**Background**

Radio-control car racers wear out steering servos. A hobby brand wants a digital servo of standard size under its own name, made for it under contract. Buyers fit it into existing cars and repair it at the track.

**Goals**

- 0.83 N m at stall and 600 deg/s at 6 V.
- A horn that takes the car's link in 1.6 mm holes at 7.7, 13.3 or 19 mm to either side of the axis. It pulls 4.4 kg at 19 mm.
- 120° of commanded travel, with hard stops beyond it that survive full motor torque.
- No more than 0.5° of free play at the horn.
- Full stall for 1 s at a time, and a quarter of stall torque held for 10 minutes.
- Gears that an owner can change with a cross-head screwdriver, without soldering.

**Constraints**

- 20,000 a year, at a factory cost of 25 US dollars or less.
- Bay: a 41 x 21.5 mm opening in 3 mm plate. Mounting seats of 4.5 mm for the usual rubber bushes, on a 48 x 10 mm pattern. Output axis on the long centreline, 9.75 mm from the middle.
- No more than 50 mm from base to top of horn, and 75 g complete.
- Output spline: 23 teeth, 5.9 mm over the tips, so that other horns fit.
- Supply 4.8 to 6.0 V from the receiver, 3 A at most. Command pulse 1 to 2 ms, neutral at 1.5 ms. Three-way plug, 2.54 mm pitch.
- Dust, grit and vibration. No water rating is asked.
- The maker has milling, turning, gear cutting, grinding, sheet-metal, moulding and assembly shops. Suppliers cover castings, forgings, extrusions, sintered parts, springs, rubber, heat treatment, plating and electronics. Its finest gear cutter is module 0.3, and it can't grind or lap bores under 3 mm.

# The design

### What the horn asks of the motor

The output needs 0.83 N m and 100 rpm. A brushed coreless motor of 17.4 mm diameter gives 8 mN m at stall and 17,900 rpm on 6 V, and draws 2.6 A. A ratio of 176 gives 17,900 / 176 = 102 rpm, or 611 deg/s. At about 87.7% efficiency a stage, four stages pass on 0.59, so stall is 0.008 x 176 x 0.59 = 0.83 N m. There is no torque to spare.

The link sets the side load: 0.83 / 0.019 = 44 N at the outer hole and 0.83 / 0.0077 = 108 N at the inner one. Of the two, the inner hole loads the bearings harder.

### Fitting 176:1 into a 21 mm wide case

| Choice | Option | At the brief's limits | Result |
|---|---|---|---|
| Stages | Three | 5.6 each; 12 teeth drive 67, a 20 mm wheel at module 0.3; the case is 17.8 inside | loses |
| | Four | 45-tooth wheels, 13.9 over the tips | taken |
| Axes | All in a row | 3 x 8.55 + 10.4 = 36 between first and last axis, before the motor's radius | loses |
| | Folded over two pins | motor to output 18.95 | taken |
| Motor | Brushless | needs a three-phase drive, against the cost aim | loses |
| | Brushed coreless | one bridge, two terminals | taken |
| Case | All plastic | conducts 0.3 W/(m K) against about 200 for aluminium, so the heat of repeated stalls stays in the motor | loses |
| | All aluminium | gear roof and seats milled in every piece | loses on cost |
| | Aluminium middle, moulded ends | metal where the heat is | taken |
| Output gear | Steel | about 6 g more, most of the spare mass | loses |
| | 7075 aluminium | flanks near their limit | taken, as a wear part |

The motor stands upright at one end, with the output at the other. Gear A runs low on a centre pin, gear B on a pin above the motor, and gear C high on the centre pin. Three stages share module 0.3, 12:45 teeth and 8.55 mm centres. The last is 12:40 at module 0.4, with a 25° pressure angle.

### The last mesh is near its limit

The output gear's pitch radius is 8 mm, so stall puts 0.83 / 0.008 = 104 N on its teeth. With a form factor of 0.34, the roots see 104 / (4.4 x 0.4 x 0.34) = 174 MPa, against about 500 at yield; fatigue under repeated stalls has to be tested.

Flank pressure is harder. The normal load is 26 N/mm, the combined modulus of steel on aluminium 59 GPa and the relative curvature 1.28 per mm: √(26 x 59,000 x 1.28 / π) = 790 MPa on the pitch line, and an estimated 880 at the worst point. The alloy starts to yield at 840 to 900. Even a short stall can mark the flanks, so this gear must be easy to replace, and become steel, at about 70 g complete, if trial gears yield.

The third mesh carries 42 N on a 1.9 mm face, which gives about 1,320 MPa between steel flanks, 1,380 at the worst point. Case-hardened flanks endure about 1,500, so pinion B and wheel C are both hardened. The second puts 13 N on 1.3 mm of brass, about 710 MPa, but C360 starts to yield near 520: before release wheel B must become tempered steel. The first mesh sees 4.4 N, or 33 MPa at the roots of wheel A. Cool acetal yields at about 65; warm, and in fatigue, it has to be tested.

### Holding the shaft and the pins

Two ball bearings stand 14.35 mm apart with the last mesh between them. The link acts 9.7 mm above the middle of the upper one. Taking the worst direction for each, with 115 N of gear force:

- Upper, 6 x 12 x 3: 108 x (1 + 9.7 / 14.35) + 64 = 245 N, against 295 N static.
- Lower, 6 x 10 x 2.5: 108 x 9.7 / 14.35 + 50 = 123 N, against 218 N.

The lower bearing is sunk into the deck. Its 5 mm radius and wheel A's 6.93 don't fit side by side on 10.4 mm centres.

The pins are hardened 2 mm needle rollers held at both ends. At stall the last mesh alone bends the centre pin with about 380 MPa (115 x 5.7 x 4.8 / 10.5 / 0.785), and the others add about a tenth; hardened bearing steel yields only above 1,500.

A moulded deck carries the motor, both pins and the lower bearing, so one moulded piece fixes the gears' centres. The top case holds the upper ends; two 2 mm dowels on the deck locate it. Their holes are hexagons, 1.94 across flats, which give and leave no play.

### Stops and feedback

A steel peg in the output gear, at 5.7 mm radius, meets a braced lug on the deck 90° to either side of neutral. At stall it pushes with 0.83 / 0.0057 = 146 N. Together with the gear force, that puts about 136 N on the lower bearing.

A potentiometer sits under the shaft. Its split end is 1.74 mm thick and springs into a 1.70 slot, so the feedback has no play of its own.

### What each piece is made of

| Piece | Material | Process |
|---|---|---|
| Top case, bottom cover, gear deck | PBT-GF30 | injection moulded |
| Middle case | aluminium 6063-T6 | extruded, sawn, milled, anodised |
| Horn | PA6-GF30 | injection moulded |
| Pinions A, B, C | 16MnCr5 | turned, reamed, hobbed, case-hardened; hubs of B and C ground |
| Wheel A | acetal | moulded on pinion A |
| Wheel B, motor pinion | brass C360; wheel B to become tempered steel | turned, reamed, hobbed |
| Wheel C | 16MnCr5 | turned, hobbed, case-hardened, ground |
| Output gear | aluminium 7075-T6 | turned, milled, hobbed, slotted, hard anodised |
| Grommet | NBR | compression moulded |
| Label, insulating pad | PET film | die cut |
| Board | FR4, four layers | etched, placed, reflowed |

At 20,000 a year moulds pay for themselves. They ask for draft, mostly 0.6°, and thin, fairly even walls. The pinions' 2 mm bores are too small for the shop to grind, so they are reamed before hardening and those of B and C gauged afterwards. Anodising thickens the output gear's teeth, so they are cut thinner to suit.

Motor, potentiometer, bearings, pins, peg, O-ring, screws, sensor connector and the lead with its plug are bought.

### Heat, wires and grit

The motor lies in a 17.5 mm bore with heat paste in the 0.05 mm gap. Stall makes 6 x 2.6 = 15.6 W. A quarter of the current makes a sixteenth, about 1 W. The controller is to cut the duty to a quarter after 1.5 s of stall.

The board lies under the motor, whose terminals solder straight into it. Three thin wires run from the potentiometer to a keyed plug, in a loop long enough to connect while the board is outside the case. The lead leaves low at the output end through a rubber grommet. No cable crosses the moving joint.

An O-ring seals the shaft: its 0.6 mm cord sits in a 0.5 mm gap. The seams have no gaskets, since no water rating is asked; only their rebates keep grit out.

### Building it, and changing a gear

1. Fit lower bearing, motor with its pinion, and potentiometer to the deck; lower it into the middle case.
2. From below add the insulating pad, then the board with lead and grommet. Solder the two motor terminals.
3. Set the pins, then gear A, gear B, the output gear and gear C, whose wheel overlaps the output gear.
4. Press on the top case with its bearing and O-ring. Fit the cover and four long screws from below, then label, horn and horn screw.

For a gear change the horn and the four screws come off and the top case lifts. The shaft slides out of both bearings, and the board stays soldered to the motor.

### Check against the brief

- **Stall torque, 4.4 kg at 19 mm:** 0.83 N m and 44 N on paper, no margin; to be tested. The 1.6 mm holes lie at 7.7, 13.3 and 19 mm to either side, as asked.
- **Speed:** 611 deg/s on paper, unloaded at 6 V. Gear friction may use up the 2% margin; to be tested. If speed or torque falls short, the motor needs fewer, thicker turns, within the 3 A allowed.
- **Travel:** the stops leave 180°, room enough for 120°. Commanded angle and stop strength: to be tested.
- **Free play:** missed. The teeth alone give 0.33°; with play on the pins I estimate 0.6 to 0.75°. Lapped bores would help, but this shop can't make them. A centre pin seated 0.045 mm off, at the edge of its zone, adds up to 2 x 0.045 x tan 25° / 8 = 0.0052 rad, or 0.30°. Before release, pins must therefore come in graded sizes, matched to the gauged bores of pinions B and C but still 2 mm at the ends to suit their sockets, and output gears in graded tooth thicknesses, picked until the play measured at the horn is within 0.5°. The grades have to be worked out and tried; spare gears B and C then need their own pins, and a spare output gear must be of the grade marked on the case.
- **Stall for 1 s, quarter torque for 10 minutes:** to be tested; depends on a controller program still to be written.
- **Gear change:** met for gears A, B, C and the output gear; all screws are cross-recessed. Missed for the motor pinion, which is pressed on and stays with the motor. The spares list therefore has the middle case, fitted with deck, lower bearing, motor, pinion, potentiometer, board and lead, as one spare with a top case and output gear matched to it by the grades above; it needs no soldering, but costs most of a servo.
- **Bay:** the 40.5 x 21 mm body fits 41 x 21.5, with 4.5 mm seats on 48 x 10 and the axis at 9.75 mm. Tilting the lead end through 3 mm plate leaves only hundredths of a millimetre by estimate, less than mouldings scatter: the grommet's snout must be slimmer or the motor end's bevel larger, and the fit then tested.
- **Height and mass:** met, 45 mm of 50 and 64 g of 75.
- **Spline and plug:** met, 23 teeth, 5.9 mm over the tips, and three ways at 2.54 mm. Other makers' horns have to be tried on.
- **Supply:** 2.6 A at stall, of 3 A allowed, but a hard reversal can draw nearly 2 x 2.6 = 5.2 A unless the program limits it. The program is therefore to hold the duty back until the motor has slowed, so that the bridge's voltage and the motor's own add up to 6 V at most and draw no more than 2.6 A. This makes reversals a little slower. That, the pulse response and running on 4.8 V: to be tested.
- **Grit and vibration:** to be tested.
- **Volume:** the processes suit 20,000 a year; the hours for hobbing and matching grades have to be worked out.
- **Cost:** not costed; it must be priced against the 25 US dollars before release. The brushed motor, moulded ends, extruded middle and potentiometer serve it.

The weak spots are the output gear's flanks, the upper bearing at 83% of its static rating, and the moulded seats. Within their 0.09 mm zones the two pins can stand 0.09 mm too close, while the teeth between gears B and C allow 0.03 / (2 x tan 20°) = 0.04 mm, and those between gear C and the output gear only 0.03 mm. The moulds are therefore corrected on trial shots until the spacing of pins and output shaft holds to that at both ends; whether it then holds from shot to shot is to be tested.

The model doesn't yet have the graded pins and output gears, the steel wheel B, or the slimmer snout or larger bevel.

design.py (build123d, millimetres) builds the pieces and their assembly, and ends with product, the parts list, where each made piece names the folder of its shop programs. Its other words: bodies: what moves as one, the first standing still; joins: how the copies of a body hold; joints: a tree, each at 0 in the pose drawn; stops: copies that meet at the end of a range; couples: gears, screws, belts and cables; cables: drawn only; order: each copy with the way it comes from, and how far; show: about six seconds of the product at work; yearly: how many are made in a year; spec: the ratings, loads, sizes and flows of such a product; drives: what moves each axis; tools: tool points with their payload; tolerances: datums, sizes and fits that matter, by piece. Part 1 of 2:

FILE: design.py
"""Digital servo for radio-controlled cars: coreless motor, four spur stages of 176:1, 0.83 N m and 600 deg/s at 6 V."""
from math import acos, cos, pi, radians, sin, tan

from build123d import *

# The three case sections, the deck and the grommet share the servo's origin, under the middle of the bottom cover.

# ---- Case
LENGTH, WIDTH, HEIGHT, CORNER_R = 40.5, 21, 38, 2
LOWER_SEAM, UPPER_SEAM, SEAM_BREAK = 2.6, 22.6, 0.2
WALL, SIDE_WALL, DRAFT, ROOT_R = 1.2, 1.6, 0.6, 0.3  # the long sides are thicker and carry the deck on a ledge
REBATE_WALL, REBATE_R, SPIGOT_PLAY, RIM = 0.8, 1.6, 0.15, 0.8  # the deck and the cover lie in rebates, with a moulding's play a side
DOWEL_D, DOWEL_L, DOWEL_BOSS_R, DOWEL_AT = 2, 2.2, 1.8, (3.4, 8.2)  # two dowels of the deck locate the top case
DOWEL_FLATS = 1.94  # their holes are hexagons, whose flats give, so that moulding scatter leaves no play
CRUSH_RIB = (0.3, 1, 0.04)  # four on the deck: the screws flatten them and clamp the deck as the upper seam shuts
LEAD_IN = 0.3
SCREW_PITCH = (35, 15.5)  # four case screws from below
SCREW_D, SCREW_LENGTH, SCREW_HEAD = 2, 28, (3.5, 1.3)
SCREW_CLEAR, SCREW_PILOT, SCREW_BOSS_R, SCREW_SEAT, SCREW_SINK = 2.2, 1.7, 2.2, 1.4, 3.9

# ---- Top case
EAR_SPAN, EAR_Z, EAR_TOP, EAR_R = 54, 27.3, 30, 1.5
MOUNT_PITCH, MOUNT_D, MOUNT_MOUTH = (48, 10), 4.5, 3.3  # standard servo bay, 48 x 10
LEDGE_Z, PLATEAU_Z, SHOULDER_Z, ROOF_Z = 30.6, 31.5, 32.6, 36.4
PLATEAU, STEP_R, EDGE_R = (39.7, 20.1), 0.6, 0.25
ROOF_WIDTH, SHOULDER_X, SLOPE_FOOT, SLOPE_TOP = 18.7, -19.2, -15, -12.6
RIB_W, WEDGE_RIB_Z, LEVEL_RIB_Z = 1.2, 32.2, 31.1
DRUM_R = 9.9
TERRACES, TERRACE_RISE, CHANNEL_W = (12.8, 11.2, DRUM_R, 8.4), 0.15, 5  # radii round the output, outermost first
COLLAR_R, COLLAR_Z, BOSS_R = 7.2, 37.5, 6.5
LABEL, LABEL_X = (9, 17.6, 0.1), -7.8
SEAL_D, SEAL_DEPTH, SEAL_CORD, SHAFT_HOLE = 7, 0.7, 0.6, 6.3  # the O-ring keeps grit out of the open bearing; the case has no water rating

# ---- Gear train: module, pinion teeth, wheel teeth, the shift that the pinion gains and the wheel gives up, pressure angle
FAST_STAGE = (0.3, 12, 45, 0.4, 20)  # motor to A, A to B, B to C: the finest hob, and pinions that take a reamed bore
LAST_STAGE = (0.4, 12, 40, 0.25, 25)  # C to the output gear; at stall 790 MPa on the pitch line and 175 MPa at the 7075 roots
BACKLASH, MOULDED_BACKLASH = 0.015, 0.06  # by which each gear's teeth are thin
ANODISE_UM = 25  # half of it grows outward on each flank of the output gear, whose teeth are cut thinner by as much
OUTPUT_BACKLASH = BACKLASH + ANODISE_UM / 1000 / cos(radians(LAST_STAGE[4]))
OUTPUT_X = LENGTH / 2 - 10.5
CENTRE_X = OUTPUT_X - LAST_STAGE[0] * (LAST_STAGE[1] + LAST_STAGE[2]) / 2
MOTOR_X = CENTRE_X - FAST_STAGE[0] * (FAST_STAGE[1] + FAST_STAGE[2]) / 2
PIN_D, PIN_BOSS_D = 2, 4.2  # the pins are a push fit in moulded sockets of their own size
FAST_BORE, CLOSE_BORE = 2.04, 2.02  # greased: gear A runs fast; gears B and C set the horn's play
CENTRE_PIN_Z, CENTRE_PIN_L, END_PIN_Z, END_PIN_L, SOCKET_Z = 21.6, 13.8, 25.2, 9.8, 33.8
END_FLOAT = 0.2  # of each pin, each pin's gears and the output shaft
THRUST, PRESS = 0.15, 0.03  # hubs stand proud of their wheels; interference of a pressed wheel
HARD_PRESS = 0.02  # wheel C and its hub are both hardened and ground, and bear less
HUB_RELIEF, RELIEF_RUN_ON = 0.03, 0.8  # the bore is wider under a pressed wheel, which closes it, and so far past the shoulder
HUB_D, HUB_C_D, HUB_A_L, HUB_B_L = 3, 3.7, 1.2, 2.2  # the pinions' ends that carry the wheels
DISH_D, DISH_HUB_D = 4.7, 7  # wheels A and B are dished over the bosses of their pins
GATE_R, GATE_SINK = 3.5, (1.5, 0.5)  # wheel A's gate lies in a dimple, so that its vestige clears the deck
WHEEL_A_W, WHEEL_B_W, WHEEL_C_W, OUTPUT_W, MOTOR_PINION_W = 1.3, 1.3, 1.9, 4.4, 1.6
PINION_A_L, PINION_B_L, PINION_C_L = 3.2, 7, 7.1  # overall
TURNED_BREAK = 0.15

# ---- Gear deck
DECK_Z, DECK_T, DECK_RIM_Z, CENTRE_BOSS_Z, END_BOSS_Z = 21, 1.2, 23.4, 23.3, 26.6
HOOD_R, HOOD_CEILING, HOOD_Z, HOOD_GAP, CHAMBER_D = 3.8, 23.95, 24.75, 0.2, 5.1
LUG_W, LUG_Z, LUG_Y, LUG_BRACE, CRADLE = 1.6, 26.5, (5.2, 8.6), (4.4, 1.4), (2.1, 0.5)  # two braced stop lugs that cradle the peg
GATE_RECESS = (0.4, 3)  # in the rim at the motor end, so that the gate's vestige clears the middle case
POT_TAB, POT_PLAY, POT_CLAMP = (0.9, 4, 2), 0.1, 0.2  # the boss is short, so that its screw bears on the potentiometer
WHEEL_A_Z, WHEEL_B_Z = 22.4, 24.95
FLOOR_Z = DECK_Z + DECK_T
GEAR_A_Z = CENTRE_BOSS_Z + END_FLOAT / 4
GEAR_B_Z = END_BOSS_Z + END_FLOAT / 4
DISH_A, DISH_B = GEAR_A_Z + THRUST - WHEEL_A_Z, GEAR_B_Z + THRUST - WHEEL_B_Z
GEAR_C_Z = GEAR_A_Z + PINION_A_L + END_FLOAT / 4

# ---- Output shaft; bearings as bore, outside, width
# The bearings stand 14.35 apart. Stalled on the horn's innermost hole, the lower carries 123 N of its static 218, the upper 245 of 295.
LOWER_BEARING, UPPER_BEARING = (6, 10, 2.5), (6, 12, 3)  # MR106 sunk into the deck, MR126 in the top case
TIGHT_IN_PLASTIC, SLIP, RUNNING_GAP = 0.03, 0.01, 0.02  # the outer rings are pressed in; the shaft slides into the inner rings
SEAT_WALL, SEAT_LAND, SEAT_RELIEF = 1.2, 0.7, 0.2  # a seat's shoulder touches the outer ring only
OUTPUT_Z, UPPER_BEARING_Z, SHAFT_TOP = 26.8, 33.8, 41.7
LOWER_BEARING_Z = FLOOR_Z - LOWER_BEARING[2]
SHOULDER_D, NECK_D, NECK_W = 6.5, 5.1, 0.8
SPLINE_TEETH, SPLINE_D, SPLINE_ROOT, SPLINE_L = 23, 5.9, 5.2, 3
KEY_SLOT, KEY_DEPTH = (4.2, 1.7), 3.5
KEY_MOUTH_D, KEY_MOUTH_DEPTH, KEY_MOUTH_POINT = 3.3, 2.3, 0.6  # drilled, so that the slot grips only the tips of the potentiometer's split end and its legs can spring
PEG_D, PEG_L, PEG_RADIUS = 2, 8, 5.7
THREAD_D, THREAD_PITCH, THREAD_DEPTH, TAP_DRILL_DEPTH, DRILL_POINT = 3, 0.5, 5.6, 6.6, 0.45

# ---- Horn
HORN, HORN_TOP, HORN_EDGE_R = (44.5, 11.6, 2.7), 45, 0.2
HORN_HOLES, HORN_HOLE_D, HORN_SINK = (7.7, 13.3, 19), 1.6, (7, 2.1)
HORN_HUB_D, HORN_Z, HORN_SCREW_HOLE, SPLINE_TIGHT = 9.2, 38.4, 3.2, 0.02  # the horn pushes on tight, by so much a side
HORN_SCREW_HEAD, HORN_SCREW_L = (6.3, 1.9), 6
HORN_ANGLE, NEUTRAL, HALF_TRAVEL = 60, 90, 90

# ---- Motor, potentiometer and board
MOTOR_D, MOTOR_L, MOTOR_PILOT, MOTOR_SHAFT_D, MOTOR_BORE, MOTOR_CORE = 17.4, 18.1, (5, 1), 2, 17.5, 17  # heat paste fills the bore's play
MOTOR_SCREW_PITCH, MOTOR_SCREW_D, MOTOR_SCREW_L, MOTOR_SCREW_CLEAR, MOTOR_THREAD_DEPTH = 12, 1.6, 3, 1.8, 2.6
TERMINAL_PITCH, TERMINAL_D, TERMINAL_L, TERMINAL_HOLE = 8, 0.8, 1.4, 1
POT_SIDE, POT_H, POT_BUSH, POT_SHAFT_D, POT_SHAFT_L = 9.6, 4.5, (4, 1.2), 3, 4.7
POT_Z = LOWER_BEARING_Z - SEAT_RELIEF - WALL
POT_FLATS, POT_SLIT = (1.74, 3.4), (0.5, 3.4)  # the split end springs into the output gear's slot and leaves no play
POT_TAG_PITCH, POT_TAG_Y, POT_TAG = 1.8, -3.8, (0.8, 0.3, 1.5)
POT_SCREW_X, POT_SCREW_D, POT_SCREW_L, POT_SCREW_HEAD, POT_PILOT, POT_BOSS_D = 16.45, 1.7, 4, (4.8, 1.1), 1.45, 3.6
POCKET_X, POCKET_NECK, POCKET_R = 0.6, 8, 0.8
BOARD_Z, BOARD_T, BOARD_W, BOARD_END, BOARD_NOTCH, BOARD_R = 1.9, 0.8, 17, 17.6, (14.6, 5), 0.6
LEAD_PAD_X, LEAD_PAD_PITCH, LEAD_PAD, LEAD_HOLE = 15, 1.7, (3, 1.4), 0.8  # the cores lie flat on long pads, plated through to the planes
SOCKET, SOCKET_ROOM, SOCKET_KEY, MATED_H = (3.2, 5.5, 4.2), (2.3, 4.5, 3.3), 1.5, 5.7  # Molex PicoBlade 53047-0310 and 51021-0300
SOCKET_AT, SOCKET_PITCH, SOCKET_OFFSET, SOCKET_PIN, SOCKET_HOLE = (13.35, -5.6), 1.25, -0.45, (0.32, 1.2, 3.3), 0.5  # pin: across, below (clipped), above
PAD_T, PAD_HOLE = 0.2, 3

# ---- Bottom cover, lead and plug
RELIEF, RELIEF_H = 4, 0.6
BAY_BEVEL = (0.4, 2)  # on the motor end's lower edge: the servo tilts into a 41 long opening in 3 mm plate
CAN_GAP = 0.25  # between the cover and the motor
FLOOR, RECESS_Z, REST_X, REST = 1, 3.6, 13.5, (2, 1.2)  # the board hangs on the motor and rests at its far end
LEAD_Z, CORE_D, POT_WIRE_D = 3.3, 1.2, 0.6
NOTCH, NOTCH_R, GROMMET_COLLAR, GROMMET_FLANGE_T = (5.6, 3), 0.5, (7, 4.2), 1
GROMMET_NECK = (6, 3.4)  # the notch squeezes it onto the lead
SNOUT, SNOUT_L, SNOUT_TAPER, LEAD_SLOT = (7, 3.2), 3.4, 7, (3 * CORE_D, CORE_D)
PLUG, PLUG_PITCH, PLUG_AT, PLUG_HEADING = (14, 7.9, 2.6), 2.54, (86, -24.5), -33  # three sockets at 2.54 pitch
PLUG_ENTRY, PLUG_SOCKET, PLUG_WINDOW = (2.4, 1.6, 1.6), (7, 0.8, 0.8), (3.5, 1.4, 0.4)  # for 0.64 square pins

UP = (Align.CENTER, Align.CENTER, Align.MIN)
DOWN = (Align.CENTER, Align.CENTER, Align.MAX)
PINS = ((CENTRE_X, CENTRE_PIN_Z, CENTRE_PIN_L, CENTRE_BOSS_Z), (MOTOR_X, END_PIN_Z, END_PIN_L, END_BOSS_Z))
SCREW_PLACES = [(sx * SCREW_PITCH[0] / 2, sy * SCREW_PITCH[1] / 2) for sx in (1, -1) for sy in (1, -1)]
MOTOR_SCREW_PLACES = [(MOTOR_X, s * MOTOR_SCREW_PITCH / 2) for s in (1, -1)]
TERMINAL_PLACES = [(MOTOR_X, s * TERMINAL_PITCH / 2) for s in (1, -1)]
LEAD_PADS = [(LEAD_PAD_X, k * LEAD_PAD_PITCH) for k in (-1, 0, 1)]
SOCKET_PADS = [(SOCKET_AT[0], SOCKET_AT[1] + k * SOCKET_PITCH) for k in (-1, 0, 1)]
DOWEL_PLACES = [(DOWEL_AT[0], s * DOWEL_AT[1]) for s in (1, -1)]
INNER_END, RIM_INSET = LENGTH / 2 - WALL, REBATE_WALL + SPIGOT_PLAY + RIM
LEAD_WAY = [  # x, y, z of the middle core; heading, climb and twist in degrees; pitch of the cores
    (LEAD_PAD_X, 0, LEAD_Z, 0, 0, 0, LEAD_PAD_PITCH),
    (INNER_END - GROMMET_FLANGE_T, 0, LEAD_Z, 0, 0, 0, CORE_D),
    (LENGTH / 2 + SNOUT_L, 0, LEAD_Z, 0, 0, 0, CORE_D),
    (32.5, 1.3, 6.2, 10, 8, 50, CORE_D),
    (39, 1.5, 5.8, -8, -6, 80, CORE_D),
    (45, -0.2, 5.1, -25, -5, 90, CORE_D),
    (53, -4.8, 4.4, PLUG_HEADING, -5, 90, CORE_D),
    (66, -12.5, 3, -30, -6, 45, CORE_D),
    (79, -20, PLUG[2] / 2, PLUG_HEADING, 0, 0, CORE_D),
    *[(PLUG_AT[0] + depth * cos(radians(PLUG_HEADING)), PLUG_AT[1] + depth * sin(radians(PLUG_HEADING)), PLUG[2] / 2, PLUG_HEADING, 0, 0, PLUG_PITCH) for depth in (0, PLUG_ENTRY[0])]]
SENSOR_WAY = [  # likewise: a loop 39 long, so that the plug goes in while the board is outside the case
    (OUTPUT_X, POT_TAG_Y, POT_Z - POT_H - POT_TAG[2], 90, -90, 0, POT_TAG_PITCH),
    (OUTPUT_X, 2.2, 6.5, 90, 0, 0, 0.7),
    (6.4, 5.5, 6.5, 180, 0, 0, 0.7),
    (3.1, 2.2, 7.1, 270, 12, 0, 0.7),
    (3.1, -2.5, 8.4, 270, 18, 0, 0.7),
    (6.4, -5.8, 10.2, 0, 18, 0, 0.7),
    (10.6, SOCKET_AT[1], 11.1, 0, 0, 0, 1),
    (*SOCKET_AT, BOARD_Z + BOARD_T + MATED_H, 0, -90, 0, SOCKET_PITCH)]


def level(z):
    return Plane.XY.offset(z)


def outline(inset=0.0, radius=CORNER_R):
    """The plan of the case, set in by inset."""
    with BuildSketch() as plan:
        RectangleRounded(LENGTH - 2 * inset, WIDTH - 2 * inset, radius)
    return plan.sketch


def room_plan(ends, sides, boss_r):
    """The room inside the end and side walls, less the four screw bosses, which run into the corners."""
    with BuildSketch() as plan:
        Rectangle(LENGTH - 2 * ends, WIDTH - 2 * sides)
        with GridLocations(SCREW_PITCH[0] + 2 * boss_r, SCREW_PITCH[1] + 2 * boss_r, 2, 2):
            RectangleRounded(4 * boss_r, 4 * boss_r, boss_r, mode=Mode.SUBTRACT)
    return plan.sketch


def tray(floor, rim, inset, boss_r):
    """The hollow of a moulded tray whose rim fits a rebate, with a radius along its floor."""
    with BuildPart() as room:
        with BuildSketch(level(floor)):
            add(room_plan(inset, inset, boss_r))
        extrude(amount=rim - floor)
        fillet(room.edges().group_by(Axis.Z)[0], ROOT_R)
    return room.part


def circles(part, radius, z):
    """The round edges of that radius at height z."""
    return part.edges().filter_by(lambda e: e.geom_type == GeomType.CIRCLE and abs(e.radius - radius) < 0.01 and abs(e.arc_center.Z - z) < 0.01)


def tip_radius(gear):
    module, teeth, shift, _ = gear
    return module * (teeth / 2 + 1 + shift)


def pinion_of(stage):
    return stage[0], stage[1], stage[3], stage[4]


def wheel_of(stage):
    return stage[0], stage[2], -stage[3], stage[4]


def gear_plan(gear, backlash=BACKLASH):
    """An involute spur gear with a tooth on +x."""
    module, teeth, shift, pressure_angle = gear
    alpha, pitch_r = radians(pressure_angle), module * teeth / 2
    base_r, tip_r, root_r = pitch_r * cos(alpha), tip_radius(gear), pitch_r - module * (1.25 - shift)
    foot_r, thickness = max(base_r, root_r), module * (pi / 2 + 2 * shift * tan(alpha)) - backlash
    radii = [foot_r + (tip_r - foot_r) * (k / 4) ** 1.5 for k in range(5)]

    def half(r):
        roll = acos(min(1, base_r / r))
        return thickness / (2 * pitch_r) + tan(alpha) - alpha - tan(roll) + roll

    def at(r, angle):
        return r * cos(angle), r * sin(angle)

    edges, step = [], 2 * pi / teeth
    for middle in (k * step for k in range(teeth)):
        for side in (-1, 1):
            edges.append(Edge.make_spline([Vector(at(r, middle + side * half(r))) for r in radii]))
            if root_r < base_r:
                edges.append(Edge.make_line(at(root_r, middle + side * half(foot_r)), at(foot_r, middle + side * half(foot_r))))
        edges.append(Edge.make_three_point_arc(at(tip_r, middle - half(tip_r)), at(tip_r, middle), at(tip_r, middle + half(tip_r))))
        edges.append(Edge.make_three_point_arc(at(root_r, middle + half(foot_r)), at(root_r, middle + step / 2), at(root_r, middle + step - half(foot_r))))
    return Face(Wire(edges))


def spline_points(tight=0.0):
    """The corners of the output spline, with a tooth on +x."""
    tooth = ((-0.1, SPLINE_D), (0.1, SPLINE_D), (0.4, SPLINE_ROOT), (0.6, SPLINE_ROOT))
    corners = [(2 * pi * (k + share) / SPLINE_TEETH, d / 2 - tight) for k in range(SPLINE_TEETH) for share, d in tooth]
    return [(r * cos(angle), r * sin(angle)) for angle, r in corners]


def top_case_skin():
    """The outside of the top case, as one solid."""
    lean = tan(radians(DRAFT))
    with BuildPart() as skin:
        # Skirt and ears, drafted both ways from the ears' underside
        with BuildSketch(level(EAR_Z)):
            add(outline())
        extrude(amount=UPPER_SEAM - EAR_Z, taper=DRAFT)
        with BuildSketch(level(EAR_Z)):
            RectangleRounded(EAR_SPAN, WIDTH, EAR_R)
        extrude(amount=EAR_TOP - EAR_Z, taper=DRAFT)
        with BuildSketch(level(EAR_Z)):
            with GridLocations(*MOUNT_PITCH, 2, 2):
                Circle(MOUNT_D / 2)
            with GridLocations(EAR_SPAN, MOUNT_PITCH[1], 2, 2):
                Rectangle(EAR_SPAN - MOUNT_PITCH[0], MOUNT_MOUTH)
        extrude(amount=EAR_TOP - EAR_Z, mode=Mode.SUBTRACT)
        fillet(skin.edges().filter_by(lambda e: abs(e.center().X) > EAR_SPAN / 2 - EDGE_R and abs(e.center().Y) < WIDTH / 2 - EAR_R - EDGE_R and EAR_Z + 1 < e.center().Z < EAR_TOP - 1), EDGE_R)
        # Ledge and plateau
        with BuildSketch(level(EAR_TOP)):
            RectangleRounded(LENGTH + 2 * EDGE_R, WIDTH - 2 * lean * (EAR_TOP - EAR_Z), STEP_R)
        extrude(amount=LEDGE_Z - EAR_TOP, taper=DRAFT)
        fillet(skin.edges().group_by(Axis.Z)[-1], EDGE_R)
        with BuildSketch(level(LEDGE_Z)):
            RectangleRounded(*PLATEAU, STEP_R)
        extrude(amount=PLATEAU_Z - LEDGE_Z, taper=DRAFT)
        fillet(skin.edges().group_by(Axis.Z)[-1], EDGE_R)
        # Gear roof with its shoulder, slope and terraces
        with BuildPart() as roof:
            with BuildSketch(Plane.XZ):
                Polygon((SHOULDER_X, PLATEAU_Z), (OUTPUT_X, PLATEAU_Z), (OUTPUT_X, ROOF_Z), (SLOPE_TOP, ROOF_Z), (SLOPE_FOOT, SHOULDER_Z), (SHOULDER_X + lean, SHOULDER_Z), align=None)
            extrude(amount=WIDTH / 2, both=True)
            with BuildPart(mode=Mode.PRIVATE) as terraces:
                for k, radius in enumerate(TERRACES[:2], 1):
                    with Locations((OUTPUT_X, 0, ROOF_Z)):
                        Cylinder(radius, k * TERRACE_RISE, align=UP)
                split(bisect_by=Plane.YZ.offset(OUTPUT_X), keep=Keep.BOTTOM)
            add(terraces.part)
            with BuildSketch(level(PLATEAU_Z)):
                Rectangle(2 * LENGTH, ROOF_WIDTH)
            extrude(amount=HEIGHT - PLATEAU_Z, taper=DRAFT, mode=Mode.INTERSECT)
            sloped = roof.edges().filter_by(lambda e: e.center().X < SLOPE_TOP and abs(e.center().Y) > 1 and e.center().Z > PLATEAU_Z + 1)
            chamfer(sloped.filter_by(lambda e: e.center().Z > SHOULDER_Z + 1), EDGE_R)
        # Drum and boss round the output
        drum_z = ROOF_Z + 3 * TERRACE_RISE
        with BuildSketch(level(PLATEAU_Z - EDGE_R)):
            with Locations((OUTPUT_X, 0)):
                Circle(DRUM_R)
        extrude(amount=drum_z - PLATEAU_Z + EDGE_R, taper=DRAFT)
        with Locations((OUTPUT_X, 0, drum_z)):
            Cylinder(TERRACES[3], TERRACE_RISE, align=UP)
        with Locations((OUTPUT_X, 0, ROOF_Z)):
            Box(TERRACES[0] + 1, CHANNEL_W, HEIGHT - ROOF_Z, align=(Align.MAX, Align.CENTER, Align.MIN), mode=Mode.SUBTRACT)
        for radius, top in ((COLLAR_R, COLLAR_Z), (BOSS_R, HEIGHT)):
            with Locations((OUTPUT_X, 0, ROOF_Z)):
                Cylinder(radius, top - ROOF_Z, align=UP)
            fillet(skin.edges().group_by(Axis.Z)[-1], EDGE_R)
        # A wedge rib on one ear, a level rib on the other
        tip = EAR_SPAN / 2 - EDGE_R
        with BuildSketch(Plane.XZ):
            Polygon((-tip, EAR_TOP), (SHOULDER_X + EDGE_R, EAR_TOP), (SHOULDER_X + EDGE_R, WEDGE_RIB_Z), (-tip, EAR_TOP + EDGE_R), align=None)
        extrude(amount=RIB_W / 2, both=True)
        with BuildSketch(Plane.YZ.offset(INNER_END)):
            with Locations((0, LEVEL_RIB_Z)):
                RectangleRounded(RIB_W, 2 * RIB_W, RIB_W / 3, align=(Align.CENTER, Align.MAX))
        extrude(amount=tip - INNER_END)
    return skin.part


def bearing_seat(size):
    """The room of a bearing's outer ring from z = 0 up, with its lead-in and the relief behind its shoulder."""
    _, outside, width = size
    seat_r, land_r = (outside - TIGHT_IN_PLASTIC) / 2, outside / 2 - SEAT_LAND
    with BuildPart() as seat:
        with BuildSketch(Plane.XZ):
            Polygon((0, 0), (seat_r + LEAD_IN / 2, 0), (seat_r, LEAD_IN), (seat_r, width), (land_r, width), (land_r, width + SEAT_RELIEF), (0, width + SEAT_RELIEF), align=None)
        revolve(axis=Axis.Z)
    return seat.part


def make_top_case():
    ceiling, seat, seat_top = ROOF_Z - WALL, bearing_seat(UPPER_BEARING), UPPER_BEARING_Z + UPPER_BEARING[2]
    with BuildPart() as hollow:
        with BuildSketch(level(DECK_RIM_Z)):
            add(room_plan(WALL, SIDE_WALL, SCREW_BOSS_R))
        extrude(amount=PLATEAU_Z - WALL - DECK_RIM_Z)
        draft(hollow.faces().filter_by(lambda f: abs(f.normal_at().Z) < 0.5), level(DECK_RIM_Z), DRAFT)
        fillet(hollow.edges().group_by(Axis.Z)[-1], ROOT_R)
    with BuildPart() as gear_room:
        with BuildSketch(Plane.XZ):
            Polygon((SLOPE_FOOT, EAR_Z), (OUTPUT_X, EAR_Z), (OUTPUT_X, ceiling), (SLOPE_TOP + WALL / 2, ceiling), (SLOPE_FOOT + WALL / 2, SHOULDER_Z - WALL), align=None)
        extrude(amount=WIDTH / 2, both=True)
        with BuildSketch(level(EAR_Z)):
            Rectangle(2 * LENGTH, ROOF_WIDTH - 2 * WALL)
        extrude(amount=ceiling - EAR_Z, taper=DRAFT, mode=Mode.INTERSECT)
        with BuildSketch(level(EAR_Z)):
            with Locations((OUTPUT_X, 0)):
                Circle(DRUM_R - WALL)
        extrude(amount=ceiling - EAR_Z, taper=DRAFT)
        fillet(gear_room.edges().group_by(Axis.Z)[-1], ROOT_R)
    with BuildPart() as top:
        add(top_case_skin())
        chamfer(top.edges().group_by(Axis.Z)[0], SEAM_BREAK / 2)
        # Rebate for the deck, the hollow, and the bosses that take the deck's dowels
        with BuildSketch(level(UPPER_SEAM)):
            add(outline(REBATE_WALL, REBATE_R))
        extrude(amount=DECK_RIM_Z - UPPER_SEAM, mode=Mode.SUBTRACT)
        with BuildPart(mode=Mode.SUBTRACT):
            add([hollow.part, gear_room.part])
            with BuildSketch(level(DECK_RIM_Z)):
                with Locations(*DOWEL_PLACES):
                    Circle(DOWEL_BOSS_R)
            extrude(amount=ceiling - DECK_RIM_Z, taper=-DRAFT, mode=Mode.SUBTRACT)
        with BuildSketch(level(DECK_RIM_Z)):
            with Locations(*DOWEL_PLACES):
                RegularPolygon(DOWEL_FLATS / 2, 6, major_radius=False)
        extrude(amount=PLATEAU_Z - WALL - DECK_RIM_Z, taper=DRAFT / 2, mode=Mode.SUBTRACT)
        with Locations(*[(x, y, DECK_RIM_Z) for x, y in DOWEL_PLACES]):
            Cone(DOWEL_D / 2 + SEAM_BREAK, DOWEL_FLATS / 2 - SEAM_BREAK, 2 * LEAD_IN, align=UP, mode=Mode.SUBTRACT)
        # Pin bosses and bearing seat hang from the roof
        for x, foot, length, _ in PINS:
            with Locations((x, 0, SOCKET_Z)):
                Cylinder(PIN_BOSS_D / 2, ceiling - SOCKET_Z, align=UP)
                Cylinder(PIN_D / 2, foot + length + END_FLOAT - SOCKET_Z, align=UP, mode=Mode.SUBTRACT)
                Cone(PIN_D / 2 + TURNED_BREAK, PIN_D / 2, TURNED_BREAK, align=UP, mode=Mode.SUBTRACT)
        with Locations((OUTPUT_X, 0, UPPER_BEARING_Z)):
            Cylinder(UPPER_BEARING[1] / 2 + SEAT_WALL, ceiling - UPPER_BEARING_Z, align=UP)
            add(seat, mode=Mode.SUBTRACT)
        with Locations((OUTPUT_X, 0, seat_top)):
            for d, depth in ((SEAL_D, SEAL_DEPTH), (SHAFT_HOLE, HEIGHT - seat_top)):
                Cylinder(d / 2, depth, align=UP, mode=Mode.SUBTRACT)
        # Pilot holes of the case screws
        with Locations(*[(x, y, DECK_RIM_Z) for x, y in SCREW_PLACES]):
            Cylinder(SCREW_PILOT / 2, PLATEAU_Z - WALL - DECK_RIM_Z, align=UP, mode=Mode.SUBTRACT)
            Cone(SCREW_CLEAR / 2, SCREW_PILOT / 2, 2 * LEAD_IN, align=UP, mode=Mode.SUBTRACT)
    return top.part


def profile_plan(bore):
    """The section of the aluminium extrusion: a motor bore that opens into the pocket for sensor and board parts."""
    with BuildSketch() as void:
        add(room_plan(WALL, SIDE_WALL, SCREW_BOSS_R))
        split(bisect_by=Plane.YZ.offset(POCKET_X))
        with Locations((MOTOR_X, 0)):
            Circle(MOTOR_CORE / 2)
            Rectangle(OUTPUT_X - MOTOR_X, POCKET_NECK, align=(Align.MIN, Align.CENTER))
        fillet(void.vertices().filter_by(lambda v: v.X < POCKET_X + 1 or v.X > INNER_END - 0.1 or abs(v.Y) > WIDTH / 2 - SIDE_WALL - 0.1).filter_by(lambda v: abs(v.Y) > 1), POCKET_R)
    with BuildSketch() as section:
        add(outline())
        add(void.sketch, mode=Mode.SUBTRACT)
        if bore > MOTOR_CORE:
            with Locations((MOTOR_X, 0)):
                Circle(bore / 2, mode=Mode.SUBTRACT)
    return section.sketch


def make_middle_case():
    with BuildPart() as middle:
        with BuildSketch(level(LOWER_SEAM)):
            add(profile_plan(MOTOR_BORE))
        extrude(amount=UPPER_SEAM - LOWER_SEAM)
        chamfer([e for k in (0, -1) for e in middle.faces().sort_by(Axis.Z)[k].outer_wire().edges()], SEAM_BREAK)
        # Rebates for the cover and the deck, screw holes and the notch of the grommet
        for low, high in ((LOWER_SEAM, RECESS_Z), (DECK_Z, UPPER_SEAM)):
            with BuildSketch(level(low)):
                add(outline(REBATE_WALL, REBATE_R))
            extrude(amount=high - low, mode=Mode.SUBTRACT)
        with Locations((MOTOR_X, 0, DECK_Z)):
            Cone(MOTOR_BORE / 2, MOTOR_BORE / 2 + LEAD_IN, LEAD_IN, align=DOWN, mode=Mode.SUBTRACT)
        with Locations(*SCREW_PLACES):
            Cylinder(SCREW_CLEAR / 2, UPPER_SEAM, align=UP, mode=Mode.SUBTRACT)
        with BuildSketch(Plane.YZ.offset(INNER_END - 1)):
            with Locations((0, LEAD_Z)):
                RectangleRounded(*NOTCH, NOTCH_R)
        extrude(amount=WALL + 1, mode=Mode.SUBTRACT)
    return middle.part


def make_bottom_cover():
    spigot = REBATE_WALL + SPIGOT_PLAY
    with BuildPart() as cover:
        with BuildSketch(level(LOWER_SEAM)):
            add(outline())
        extrude(amount=-LOWER_SEAM, taper=DRAFT)
        chamfer(cover.edges().group_by(Axis.Z)[-1], SEAM_BREAK / 2)
        fillet(cover.edges().group_by(Axis.Z)[0], EDGE_R)
        with GridLocations(LENGTH, WIDTH, 2, 2):
            Box(2 * RELIEF, 2 * RELIEF, RELIEF_H, align=UP, mode=Mode.SUBTRACT)
        with BuildSketch(Plane.XZ):
            Polygon((-LENGTH / 2, 0), (BAY_BEVEL[0] - LENGTH / 2, 0), (-LENGTH / 2, BAY_BEVEL[1]), align=None)
        extrude(amount=WIDTH / 2, both=True, mode=Mode.SUBTRACT)
        # Spigot, tray and rests for the board
        with BuildSketch(level(LOWER_SEAM)):
            add(outline(spigot, REBATE_R))
        extrude(amount=RECESS_Z - LOWER_SEAM)
        chamfer(cover.edges().group_by(Axis.Z)[-1], SEAM_BREAK)
        add(tray(FLOOR, RECESS_Z, RIM_INSET, SCREW_SINK / 2 + RIM), mode=Mode.SUBTRACT)
        with Locations((MOTOR_X, 0, BOARD_Z)):
            Cylinder(MOTOR_D / 2 + CAN_GAP, RECESS_Z, align=UP, mode=Mode.SUBTRACT)
        with Locations(*[(REST_X, s * (WIDTH / 2 - RIM_INSET - REST[1] / 2), FLOOR) for s in (1, -1)]):
            Box(*REST, BOARD_Z - FLOOR, align=UP)
        # Counterbores and the seat of the grommet
        with Locations(*SCREW_PLACES):
            Cylinder(SCREW_SINK / 2, SCREW_SEAT, align=UP, mode=Mode.SUBTRACT)
            Cylinder(SCREW_CLEAR / 2, RECESS_Z, align=UP, mode=Mode.SUBTRACT)
        with Locations((INNER_END, 0, FLOOR)):
            Box(2 * GROMMET_FLANGE_T, GROMMET_COLLAR[0] + 2 * SEAM_BREAK, RECESS_Z, align=(Align.MAX, Align.CENTER, Align.MIN), mode=Mode.SUBTRACT)
        with Locations((INNER_END, 0, LOWER_SEAM)):
            Box(WALL, GROMMET_COLLAR[0] + 2 * SEAM_BREAK, RECESS_Z, align=UP, mode=Mode.SUBTRACT)
        with BuildSketch(Plane.YZ.offset(INNER_END)):
            with Locations((0, LEAD_Z)):
                RectangleRounded(*NOTCH, NOTCH_R)
        extrude(amount=WALL, mode=Mode.SUBTRACT)
    return cover.part


def make_gear_deck():
    spigot, seat = REBATE_WALL + SPIGOT_PLAY, bearing_seat(LOWER_BEARING)
    lug_x = OUTPUT_X - PEG_D / 2 + CRADLE[1]
    with BuildPart() as deck:
        # A tray, its rim as thick as its floor, that lies in the rebates of the middle case and the top case
        with BuildSketch(level(DECK_Z)):
            add(outline(spigot, REBATE_R))
        extrude(amount=DECK_RIM_Z - DECK_Z)
        chamfer(deck.edges().group_by(Axis.Z)[0] + deck.edges().group_by(Axis.Z)[-1], SEAM_BREAK)
        add(tray(FLOOR_Z, DECK_RIM_Z, spigot + DECK_T, SCREW_BOSS_R), mode=Mode.SUBTRACT)
        with Locations((spigot - LENGTH / 2, 0, DECK_Z)):
            Box(*GATE_RECESS, DECK_RIM_Z - DECK_Z, align=(Align.MIN, Align.CENTER, Align.MIN), mode=Mode.SUBTRACT)
        with Locations((0, 0, DECK_RIM_Z)):
            with GridLocations(SCREW_PITCH[0] - SCREW_CLEAR - WALL, SCREW_PITCH[1] + CRUSH_RIB[1], 2, 2):
                Box(*CRUSH_RIB, align=UP)
        # The hood carries the end pin over the motor pinion and is open toward gear A
        with BuildPart():
            with BuildSketch(level(FLOOR_Z)):
                with Locations((MOTOR_X, 0)):
                    Circle(HOOD_R)
            extrude(amount=HOOD_Z - FLOOR_Z, taper=DRAFT)
            with Locations((MOTOR_X, 0, HOOD_Z)):
                Cylinder(PIN_BOSS_D / 2, END_BOSS_Z - HOOD_Z, align=UP)
            with BuildSketch(level(FLOOR_Z)):
                with Locations((CENTRE_X, 0)):
                    Circle(tip_radius(wheel_of(FAST_STAGE)) + HOOD_GAP)
            extrude(amount=END_BOSS_Z - FLOOR_Z, taper=-DRAFT, mode=Mode.SUBTRACT)
        with Locations((CENTRE_X, 0, FLOOR_Z)):
            Cylinder(PIN_BOSS_D / 2, CENTRE_BOSS_Z - FLOOR_Z, align=UP)
        fillet(circles(deck, PIN_BOSS_D / 2, FLOOR_Z), ROOT_R)
        with Locations((MOTOR_X, 0, DECK_Z)):
            Cone(CHAMBER_D / 2, MOTOR_PILOT[0] / 2, HOOD_CEILING - DECK_Z, align=UP, mode=Mode.SUBTRACT)
        for x, foot, _, top in PINS:
            with Locations((x, 0, top)):
                Cylinder(PIN_D / 2, top - foot, align=DOWN, mode=Mode.SUBTRACT)
                Cone(PIN_D / 2, PIN_D / 2 + TURNED_BREAK, TURNED_BREAK, align=DOWN, mode=Mode.SUBTRACT)
        # On each side a pad carries a dowel and a stop lug
        with BuildPart() as side:
            with BuildSketch(level(FLOOR_Z)):
                with Locations(DOWEL_AT):
                    Circle(DOWEL_BOSS_R)
                with Locations((lug_x, LUG_Y[0])):
                    Rectangle(LUG_BRACE[0], WIDTH / 2, align=(Align.MAX, Align.MIN))
                split(bisect_by=Plane.XZ.offset(spigot + DECK_T / 2 - WIDTH / 2))
            extrude(amount=DECK_RIM_Z - FLOOR_Z)
            with BuildSketch(level(DECK_RIM_Z)):
                with Locations((lug_x, LUG_Y[0])):
                    Rectangle(LUG_W, LUG_Y[1] - LUG_Y[0], align=(Align.MAX, Align.MIN))
                    Rectangle(*LUG_BRACE, align=(Align.MAX, Align.MIN))
            extrude(amount=LUG_Z - DECK_RIM_Z, taper=DRAFT)
            with Locations((OUTPUT_X + (CRADLE[0] - PEG_D) / 2, PEG_RADIUS, FLOOR_Z)):
                Cylinder(CRADLE[0] / 2, LUG_Z - FLOOR_Z, align=UP, mode=Mode.SUBTRACT)
            with Locations((*DOWEL_AT, DECK_RIM_Z)):
                Cylinder(DOWEL_D / 2, DOWEL_L, align=UP)
            chamfer(circles(side, DOWEL_D / 2, DECK_RIM_Z + DOWEL_L), LEAD_IN)
            mirror(about=Plane.XZ)
        # The well of the lower bearing hangs from the floor; under it three tabs and a screw hold the potentiometer
        with BuildSketch(level(DECK_Z)):
            with Locations((OUTPUT_X, 0)):
                Circle(LOWER_BEARING[1] / 2 + SEAT_WALL)
        extrude(amount=POT_Z - DECK_Z, taper=DRAFT)
        fillet(circles(deck, LOWER_BEARING[1] / 2 + SEAT_WALL, DECK_Z), 2 * ROOT_R)
        with Locations((OUTPUT_X, 0, POT_Z)):
            with PolarLocations((POT_SIDE + POT_PLAY + POT_TAB[0]) / 2, 3, 90, 270):
                Box(*POT_TAB, align=DOWN)
        with BuildSketch(level(DECK_Z)):
            with Locations((POT_SCREW_X, 0)):
                Circle(POT_BOSS_D / 2)
        extrude(amount=POT_Z - POT_H + POT_CLAMP - DECK_Z, taper=DRAFT)
        with Locations((POT_SCREW_X, 0, POT_Z - POT_H)):
            Cylinder(POT_PILOT / 2, POT_SCREW_L + WALL, align=UP, mode=Mode.SUBTRACT)
        with Locations(Location((OUTPUT_X, 0, FLOOR_Z), (180, 0, 0))):
            add(seat, mode=Mode.SUBTRACT)
            Cylinder((POT_BUSH[0] + POT_PLAY) / 2, FLOOR_Z - POT_Z, align=UP, mode=Mode.SUBTRACT)
        for places, d in ((SCREW_PLACES, SCREW_CLEAR), (MOTOR_SCREW_PLACES, MOTOR_SCREW_CLEAR)):
            with Locations(*places):
                Cylinder(d / 2, DECK_RIM_Z, align=UP, mode=Mode.SUBTRACT)
    return deck.part


def pinion(stage, length, bore, hub_d, hub_l, pressed=True):
    """A case-hardened pinion that runs on a pin, with a hub at z = 0 for its wheel."""
    with BuildPart() as part:
        Cylinder(hub_d / 2, hub_l, align=UP)
        chamfer(part.edges().group_by(Axis.Z)[0], TURNED_BREAK)
        with BuildSketch(level(hub_l)):
            add(gear_plan(pinion_of(stage)))
        extrude(amount=length - hub_l)
        Cylinder(bore / 2, length, align=UP, mode=Mode.SUBTRACT)
        if pressed:
            Cylinder((bore + HUB_RELIEF) / 2, hub_l + RELIEF_RUN_ON, align=UP, mode=Mode.SUBTRACT)
    return part.part


def dished_wheel(width, dish, hub_l, bore, backlash=BACKLASH):
    with BuildPart() as part:
        with BuildSketch():
            add(gear_plan(wheel_of(FAST_STAGE), backlash))
        extrude(amount=width)
        height = dish + hub_l - THRUST
        Cylinder(DISH_HUB_D / 2, height, align=UP)
        Cylinder(DISH_D / 2, dish, align=UP, mode=Mode.SUBTRACT)
        Cylinder(bore / 2, height, align=UP, mode=Mode.SUBTRACT)
    return part.part


def plain_gear(teeth, width, bore):
    with BuildPart() as part:
        with BuildSketch():
            add(gear_plan(teeth))
            Circle(bore / 2, mode=Mode.SUBTRACT)
        extrude(amount=width)
    return part.part


def make_motor_pinion():
    return plain_gear(pinion_of(FAST_STAGE), MOTOR_PINION_W, MOTOR_SHAFT_D)


def make_pinion_a():  # its hub is knurled
    return pinion(FAST_STAGE, PINION_A_L, FAST_BORE, HUB_D, HUB_A_L, pressed=False)


def make_wheel_a():
    with BuildPart() as wheel:
        add(dished_wheel(WHEEL_A_W, DISH_A, HUB_A_L, HUB_D, MOULDED_BACKLASH))
        fillet(circles(wheel, DISH_HUB_D / 2, WHEEL_A_W) + circles(wheel, DISH_D / 2, DISH_A), ROOT_R)
        with Locations((GATE_R, 0)):
            Cylinder(GATE_SINK[0] / 2, GATE_SINK[1], align=UP, mode=Mode.SUBTRACT)
    return wheel.part


def make_pinion_b():
    return pinion(FAST_STAGE, PINION_B_L, CLOSE_BORE, HUB_D, HUB_B_L)


def make_wheel_b():
    return dished_wheel(WHEEL_B_W, DISH_B, HUB_B_L, HUB_D - PRESS)


def make_pinion_c():
    return pinion(LAST_STAGE, PINION_C_L, CLOSE_BORE, HUB_C_D, WHEEL_C_W + THRUST)


def make_wheel_c():
    return plain_gear(wheel_of(FAST_STAGE), WHEEL_C_W, HUB_C_D - HARD_PRESS)


def shaft_profile():
    """Radius and height of the output shaft's corners, from the spline's end down to the wheel."""
    top, seat = SHAFT_TOP - OUTPUT_Z, UPPER_BEARING_Z - END_FLOAT - OUTPUT_Z
    neck, seat_r = top - SPLINE_L - NECK_W, (UPPER_BEARING[0] - SLIP) / 2
    return [(SPLINE_D / 2 - LEAD_IN, top), (SPLINE_D / 2, top - LEAD_IN), (SPLINE_D / 2, neck), (seat_r, neck - LEAD_IN), (seat_r, seat), (SHOULDER_D / 2, seat), (SHOULDER_D / 2, OUTPUT_W)]


def tail_profile():
    """The same from the wheel down to the end of the lower journal."""
    seat, end, seat_r = FLOOR_Z - OUTPUT_Z, LOWER_BEARING_Z - OUTPUT_Z, (LOWER_BEARING[0] - SLIP) / 2
    return [(SHOULDER_D / 2, 0), (SHOULDER_D / 2, seat), (seat_r, seat), (seat_r, end + LEAD_IN), (seat_r - LEAD_IN, end)]


def make_output_gear():
    top, end = SHAFT_TOP - OUTPUT_Z, LOWER_BEARING_Z - OUTPUT_Z
    with BuildPart() as gear:
        with BuildSketch():
            add(gear_plan(wheel_of(LAST_STAGE), OUTPUT_BACKLASH))
        extrude(amount=OUTPUT_W)
        with BuildSketch(Plane.XZ):
            Polygon((0, end), *tail_profile()[::-1], *shaft_profile()[::-1], (0, top), align=None)
        revolve(axis=Axis.Z)
        # The spline, and the neck that its slotting tool runs out into
        with BuildSketch(level(top - SPLINE_L)):
            Circle(SHOULDER_D / 2)
            Polygon(*spline_points(), align=None, mode=Mode.SUBTRACT)
        extrude(amount=SPLINE_L, mode=Mode.SUBTRACT)
        with BuildSketch(level(top - SPLINE_L)):
            Circle(SHOULDER_D / 2)
            Circle(NECK_D / 2, mode=Mode.SUBTRACT)
        extrude(amount=-NECK_W, mode=Mode.SUBTRACT)
        # M3 for the horn screw
        with Locations((0, 0, top)):
            Cylinder(THREAD_D / 2, THREAD_DEPTH, align=DOWN, mode=Mode.SUBTRACT)
            Cylinder((THREAD_D - THREAD_PITCH) / 2, TAP_DRILL_DEPTH, align=DOWN, mode=Mode.SUBTRACT)
        with Locations((0, 0, top - TAP_DRILL_DEPTH)):
            Cone(0, (THREAD_D - THREAD_PITCH) / 2, DRILL_POINT, align=DOWN, mode=Mode.SUBTRACT)
        # Slot for the potentiometer's shaft with its drilled mouth, hole of the stop peg
        with BuildSketch(level(end)):
            SlotOverall(*KEY_SLOT)
        extrude(amount=KEY_DEPTH, mode=Mode.SUBTRACT)
        with Locations((0, 0, end + KEY_MOUTH_DEPTH)):
            Cylinder(KEY_MOUTH_D / 2, KEY_MOUTH_DEPTH, align=DOWN, mode=Mode.SUBTRACT)
            Cone(KEY_MOUTH_D / 2, 0, KEY_MOUTH_POINT, align=UP, mode=Mode.SUBTRACT)
        with Locations((0, -PEG_RADIUS)):
            Cylinder(PEG_D / 2, OUTPUT_W, align=UP, mode=Mode.SUBTRACT)
    return gear.part


def make_horn():
    top, under = HORN_TOP - HORN_Z, HORN_TOP - HORN_Z - HORN[2]
    with BuildPart() as horn:
        with BuildSketch(level(under)):
            SlotOverall(*HORN[:2])
        extrude(amount=HORN[2], taper=DRAFT)
        fillet(horn.edges().group_by(Axis.Z)[-1], HORN_EDGE_R)
        with BuildSketch(level(under)):
            Circle(HORN_HUB_D / 2)
        extrude(amount=-under, taper=DRAFT)
        fillet(horn.edges().group_by(Axis.Z)[0], HORN_EDGE_R)
        fillet(horn.faces().filter_by(Plane.XY).sort_by(Axis.Z)[1].inner_wires()[0].edges(), 2 * ROOT_R)
        with Locations(*[(s * r, 0, under) for r in HORN_HOLES for s in (1, -1)]):
            Cylinder(HORN_HOLE_D / 2, HORN[2], align=UP, mode=Mode.SUBTRACT)
        with BuildSketch(level(top)):
            Circle(HORN_SINK[0] / 2)
        extrude(amount=-HORN_SINK[1], taper=DRAFT, mode=Mode.SUBTRACT)
        with BuildSketch():
            Polygon(*spline_points(SPLINE_TIGHT), align=None)
        extrude(amount=SHAFT_TOP - HORN_Z, mode=Mode.SUBTRACT)
        Cone(SHAFT_HOLE / 2, SPLINE_ROOT / 2, (SHAFT_HOLE - SPLINE_ROOT) / 2, align=UP, mode=Mode.SUBTRACT)
        Cylinder(HORN_SCREW_HOLE / 2, top, align=UP, mode=Mode.SUBTRACT)
    return horn.part


def make_grommet():
    with BuildPart() as grommet:
        for start, length, size, taper in ((INNER_END - GROMMET_FLANGE_T, GROMMET_FLANGE_T, GROMMET_COLLAR, 0), (INNER_END, WALL, GROMMET_NECK, 0), (LENGTH / 2, SNOUT_L, SNOUT, SNOUT_TAPER)):
            with BuildSketch(Plane.YZ.offset(start)):
                with Locations((0, LEAD_Z)):
                    RectangleRounded(*size, NOTCH_R if size == GROMMET_NECK else 2 * NOTCH_R)
            extrude(amount=length, taper=taper)
        with BuildSketch(Plane.YZ):
            with Locations((0, LEAD_Z)):
                SlotOverall(*LEAD_SLOT)
        extrude(amount=LENGTH, mode=Mode.SUBTRACT)
    return grommet.part


def board_plan():
    """Round under the motor, notched round the screw bosses at the lead end."""
    with BuildSketch() as plan:
        with Locations((MOTOR_X, 0)):
            Circle(BOARD_W / 2)
            Rectangle(BOARD_NOTCH[0] - MOTOR_X, BOARD_W, align=(Align.MIN, Align.CENTER))
            Rectangle(BOARD_END - MOTOR_X, 2 * BOARD_NOTCH[1] - BOARD_R, align=(Align.MIN, Align.CENTER))
        fillet(plan.vertices().filter_by(lambda v: v.X > OUTPUT_X), BOARD_R)
    return plan.sketch


def make_board():
    with BuildPart() as board:
        extrude(board_plan(), amount=BOARD_T)
        for places, d in ((TERMINAL_PLACES, TERMINAL_HOLE), (LEAD_PADS, LEAD_HOLE), (SOCKET_PADS, SOCKET_HOLE)):
            with Locations(*places):
                Cylinder(d / 2, BOARD_T, align=UP, mode=Mode.SUBTRACT)
    return board.part


def make_insulating_pad():
    with BuildPart() as pad:
        with BuildSketch():
            Circle(BOARD_W / 2)
            with GridLocations(0, TERMINAL_PITCH, 1, 2):
                Circle(PAD_HOLE / 2, mode=Mode.SUBTRACT)
        extrude(amount=PAD_T)
    return pad.part


def make_label():
    with BuildPart() as label:
        with BuildSketch():
            RectangleRounded(*LABEL[:2], STEP_R)
        extrude(amount=LABEL[2])
    return label.part


# ---- Bought parts
def make_motor():  # origin in the middle of its face
    with BuildPart() as motor:
        Cylinder(MOTOR_D / 2, MOTOR_L, align=DOWN)
        chamfer(motor.edges().filter_by(GeomType.CIRCLE), LEAD_IN)
        Cylinder(MOTOR_PILOT[0] / 2, MOTOR_PILOT[1], align=UP)
        with Locations((0, 0, MOTOR_PILOT[1])):
            Cylinder(MOTOR_SHAFT_D / 2 + RUNNING_GAP, MOTOR_L, align=DOWN, mode=Mode.SUBTRACT)
        with GridLocations(0, MOTOR_SCREW_PITCH, 1, 2):
            Cylinder(MOTOR_SCREW_D / 2, MOTOR_THREAD_DEPTH, align=DOWN, mode=Mode.SUBTRACT)
        with Locations(*[(0, y, -MOTOR_L) for _, y in TERMINAL_PLACES]):
            Cylinder(TERMINAL_D / 2, TERMINAL_L, align=DOWN)
    return motor.part


def make_motor_rotor():
    with BuildPart() as rotor:
        with Locations((0, 0, DECK_T + MOTOR_PINION_W)):
            Cylinder(MOTOR_SHAFT_D / 2, MOTOR_L + MOTOR_PINION_W, align=DOWN)
            Cylinder((MOTOR_SHAFT_D + PRESS) / 2, MOTOR_PINION_W, align=DOWN)  # knurled end
        chamfer(rotor.edges().group_by(Axis.Z)[-1], TURNED_BREAK)
    return rotor.part

def make_potentiometer():  # origin in the middle of its face
    with BuildPart() as pot:
        Box(POT_SIDE, POT_SIDE, POT_H, align=DOWN)
        chamfer(pot.edges().filter_by(Axis.Z), 2 * LEAD_IN)
        Cylinder(POT_BUSH[0] / 2, POT_BUSH[1], align=UP)
        chamfer(pot.edges().group_by(Axis.Z)[-1], SEAM_BREAK)
        with Locations((0, 0, POT_BUSH[1])):
            Cylinder(POT_SHAFT_D / 2 + RUNNING_GAP, POT_BUSH[1] + POT_H / 2, align=DOWN, mode=Mode.SUBTRACT)
        with Locations(*[(k * POT_TAG_PITCH, POT_TAG_Y, -POT_H) for k in (-1, 0, 1)]):
            Box(*POT_TAG, align=DOWN)
    return pot.part


def make_potentiometer_shaft():
    with BuildPart() as shaft:
        with Locations((0, 0, POT_SHAFT_L)):
            Cylinder(POT_SHAFT_D / 2, POT_SHAFT_L + POT_H / 2 - POT_PLAY, align=DOWN)
            with GridLocations(0, POT_FLATS[0] + POT_SHAFT_D, 1, 2):
                Box(POT_SHAFT_D, POT_SHAFT_D, POT_FLATS[1], align=DOWN, mode=Mode.SUBTRACT)
        chamfer(shaft.edges().group_by(Axis.Z)[-1], SEAM_BREAK)
        with Locations((0, 0, POT_SHAFT_L)):
            Box(POT_SHAFT_D, *POT_SLIT, align=DOWN, mode=Mode.SUBTRACT)
    return shaft.part


def make_sensor_socket():  # origin on the board, under the middle pin
    across, below, above = SOCKET_PIN
    with BuildPart() as socket:
        with Locations((SOCKET_OFFSET, 0, SOCKET[2])):
            Box(*SOCKET, align=DOWN)
            Box(*SOCKET_ROOM, align=DOWN, mode=Mode.SUBTRACT)
            Box(SOCKET[0], SOCKET_KEY, SOCKET_ROOM[2], align=(Align.MAX, Align.CENTER, Align.MAX), mode=Mode.SUBTRACT)
        with Locations(*[(0, k * SOCKET_PITCH, -below) for k in (-1, 0, 1)]):
            Box(across, across, below + above, align=UP)
    return socket.part


def make_sensor_plug():  # origin as its socket's
    across, _, above = SOCKET_PIN
    with BuildPart() as plug:
        with Locations((SOCKET_OFFSET, 0, SOCKET[2])):
            Box(SOCKET_ROOM[0] + PRESS, *SOCKET_ROOM[1:], align=DOWN)
            chamfer(plug.edges().group_by(Axis.Z)[0], SEAM_BREAK)
            Box(SOCKET[0] / 2, SOCKET_KEY - POT_PLAY, SOCKET_ROOM[2] - SEAM_BREAK, align=(Align.MAX, Align.CENTER, Align.MAX))
            Box(*SOCKET[:2], MATED_H - SOCKET[2], align=UP)
        with GridLocations(0, SOCKET_PITCH, 1, 3):
            Box(across, across, above + LEAD_IN, align=UP, mode=Mode.SUBTRACT)
            with Locations((0, 0, MATED_H)):
                Cylinder(POT_WIRE_D / 2 + POT_PLAY, MATED_H - SOCKET[2], align=DOWN, mode=Mode.SUBTRACT)
    return plug.part


def bearing_ring(size, outer):
    """One ring of a miniature ball bearing; the outer ring carries the balls' cage, set back from the faces."""
    bore, outside, width = size
    land = (outside - bore) / 8
    with BuildPart() as ring:
        with BuildSketch():
            Circle(outside / 2 if outer else bore / 2 + land)
            Circle(outside / 2 - land if outer else bore / 2, mode=Mode.SUBTRACT)
        extrude(amount=width)
        if outer:
            with BuildSketch(level(LEAD_IN)):
                Circle(outside / 2 - land)
                Circle(bore / 2 + land + RUNNING_GAP, mode=Mode.SUBTRACT)
            extrude(amount=width - 2 * LEAD_IN)
    return ring.part


def make_lower_bearing_inner():
    return bearing_ring(LOWER_BEARING, False)


def make_lower_bearing_outer():
    return bearing_ring(LOWER_BEARING, True)


def make_upper_bearing_inner():
    return bearing_ring(UPPER_BEARING, False)


def make_upper_bearing_outer():
    return bearing_ring(UPPER_BEARING, True)


def make_shaft_seal():
    with BuildPart() as seal:
        Torus((UPPER_BEARING[0] + SEAL_CORD) / 2, SEAL_CORD / 2)
    return seal.part


def dowel(d, length):
    with BuildPart() as pin:
        Cylinder(d / 2, length, align=UP)
        chamfer(pin.edges().filter_by(GeomType.CIRCLE), TURNED_BREAK)
    return pin.part


def make_centre_pin():
    return dowel(PIN_D, CENTRE_PIN_L)


def make_end_pin():
    return dowel(PIN_D, END_PIN_L)


def make_stop_peg():
    return dowel(PEG_D, PEG_L)


def cross_screw(d, length, head):
    """A screw with a domed head and a cross recess; origin under the head."""
    r, h = head[0] / 2, head[1]
    with BuildPart() as screw:
        with BuildSketch(Plane.XZ):
            with BuildLine():
                Polyline((0, h), (0, -length), (0.38 * d, -length), (d / 2, 0.12 * d - length), (d / 2, 0), (r, 0), (r, h / 2))
                TangentArc((0, h), (r, h / 2), tangent=(1, 0))
            make_face()
        revolve(axis=Axis.Z)
        for plane in (Plane.XZ, Plane.YZ):
            with BuildSketch(plane):
                Polygon((-0.65 * d, h), (-0.2 * d, h / 8), (0.2 * d, h / 8), (0.65 * d, h), align=None)
            extrude(amount=d / 8, both=True, mode=Mode.SUBTRACT)
        with Locations((0, 0, h)):
            Cone(d / 5, d / 2.5, 7 * h / 8, align=DOWN, mode=Mode.SUBTRACT)
    return screw.part


def make_case_screw():
    return cross_screw(SCREW_D, SCREW_LENGTH, SCREW_HEAD)


def make_motor_screw():
    return cross_screw(MOTOR_SCREW_D, MOTOR_SCREW_L, (2 * MOTOR_SCREW_D, SCREW_HEAD[1]))


def make_potentiometer_screw():
    return cross_screw(POT_SCREW_D, POT_SCREW_L, POT_SCREW_HEAD)


def make_horn_screw():
    return cross_screw(THREAD_D, HORN_SCREW_L, HORN_SCREW_HEAD)


def make_plug():  # origin under its wire end
    length, _, height = PLUG
    with BuildPart() as plug:
        Box(*PLUG, align=(Align.MIN, Align.CENTER, Align.MIN))
        chamfer(plug.edges().filter_by(Axis.X).group_by(Axis.Z)[-1], LEAD_IN)
        for k in (-1, 0, 1):
            with Locations((0, k * PLUG_PITCH, height / 2)):
                Box(*PLUG_ENTRY, align=(Align.MIN, Align.CENTER, Align.CENTER), mode=Mode.SUBTRACT)
            with Locations((length, k * PLUG_PITCH, height / 2)):
                Box(*PLUG_SOCKET, align=(Align.MAX, Align.CENTER, Align.CENTER), mode=Mode.SUBTRACT)
            with Locations((length / 2, k * PLUG_PITCH, height)):
                Box(*PLUG_WINDOW, align=DOWN, mode=Mode.SUBTRACT)
    return plug.part


def meshed(angle, teeth, mate_teeth, toward):
    """How a gear stands that lies toward that side of one standing at angle."""
    return (toward + 180 + 180 / mate_teeth - (angle - toward) * teeth / mate_teeth) % (360 / mate_teeth)


GEAR_C_ANGLE = meshed(HORN_ANGLE, LAST_STAGE[2], LAST_STAGE[1], 180)
GEAR_B_ANGLE = meshed(GEAR_C_ANGLE, FAST_STAGE[2], FAST_STAGE[1], 180)
GEAR_A_ANGLE = meshed(GEAR_B_ANGLE, FAST_STAGE[2], FAST_STAGE[1], 0)
MOTOR_ANGLE = meshed(GEAR_A_ANGLE, FAST_STAGE[2], FAST_STAGE[1], 180)
GEAR_C_TOP = GEAR_C_Z + PINION_C_L


def on_output(radius, angle, z):
    """A point that turns with the horn, at angle from its arm."""
    return OUTPUT_X + radius * cos(radians(HORN_ANGLE + angle)), radius * sin(radians(HORN_ANGLE + angle)), z


def core(stations, k):
    """The way of core k (-1, 0, 1) of three that lie side by side."""
    way = []
    for x, y, z, turn, climb, twist, pitch in stations:
        frame = Plane(Location((x, y, z)) * Rot(Z=turn) * Rot(Y=-climb) * Rot(X=-twist))
        way.append(["case", list(frame.origin + frame.y_dir * k * pitch), list(frame.x_dir)])
    return way


if __name__ == "__main__":
    case_screw, motor_screw = make_case_screw(), make_motor_screw()
    assembly = Compound(children=[
        Location((0, 0, 0)) * make_middle_case(),  # Middle case-1
        Location((0, 0, 0)) * make_top_case(),  # Top case-1
        Location((0, 0, 0)) * make_bottom_cover(),  # Bottom cover-1
        Location((0, 0, 0)) * make_gear_deck(),  # Gear deck-1
        Location((0, 0, 0)) * make_grommet(),  # Grommet-1
        *[Location((x, y, SCREW_SEAT), (180, 0, 0)) * case_screw for x, y in SCREW_PLACES],  # Case screw
        Location((LABEL_X, 0, ROOF_Z)) * make_label(),  # Label-1
        Location((MOTOR_X, 0, DECK_Z)) * make_motor(),  # Motor-1
        Location((MOTOR_X, 0, DECK_Z)) * make_motor_rotor(),  # Motor rotor-1
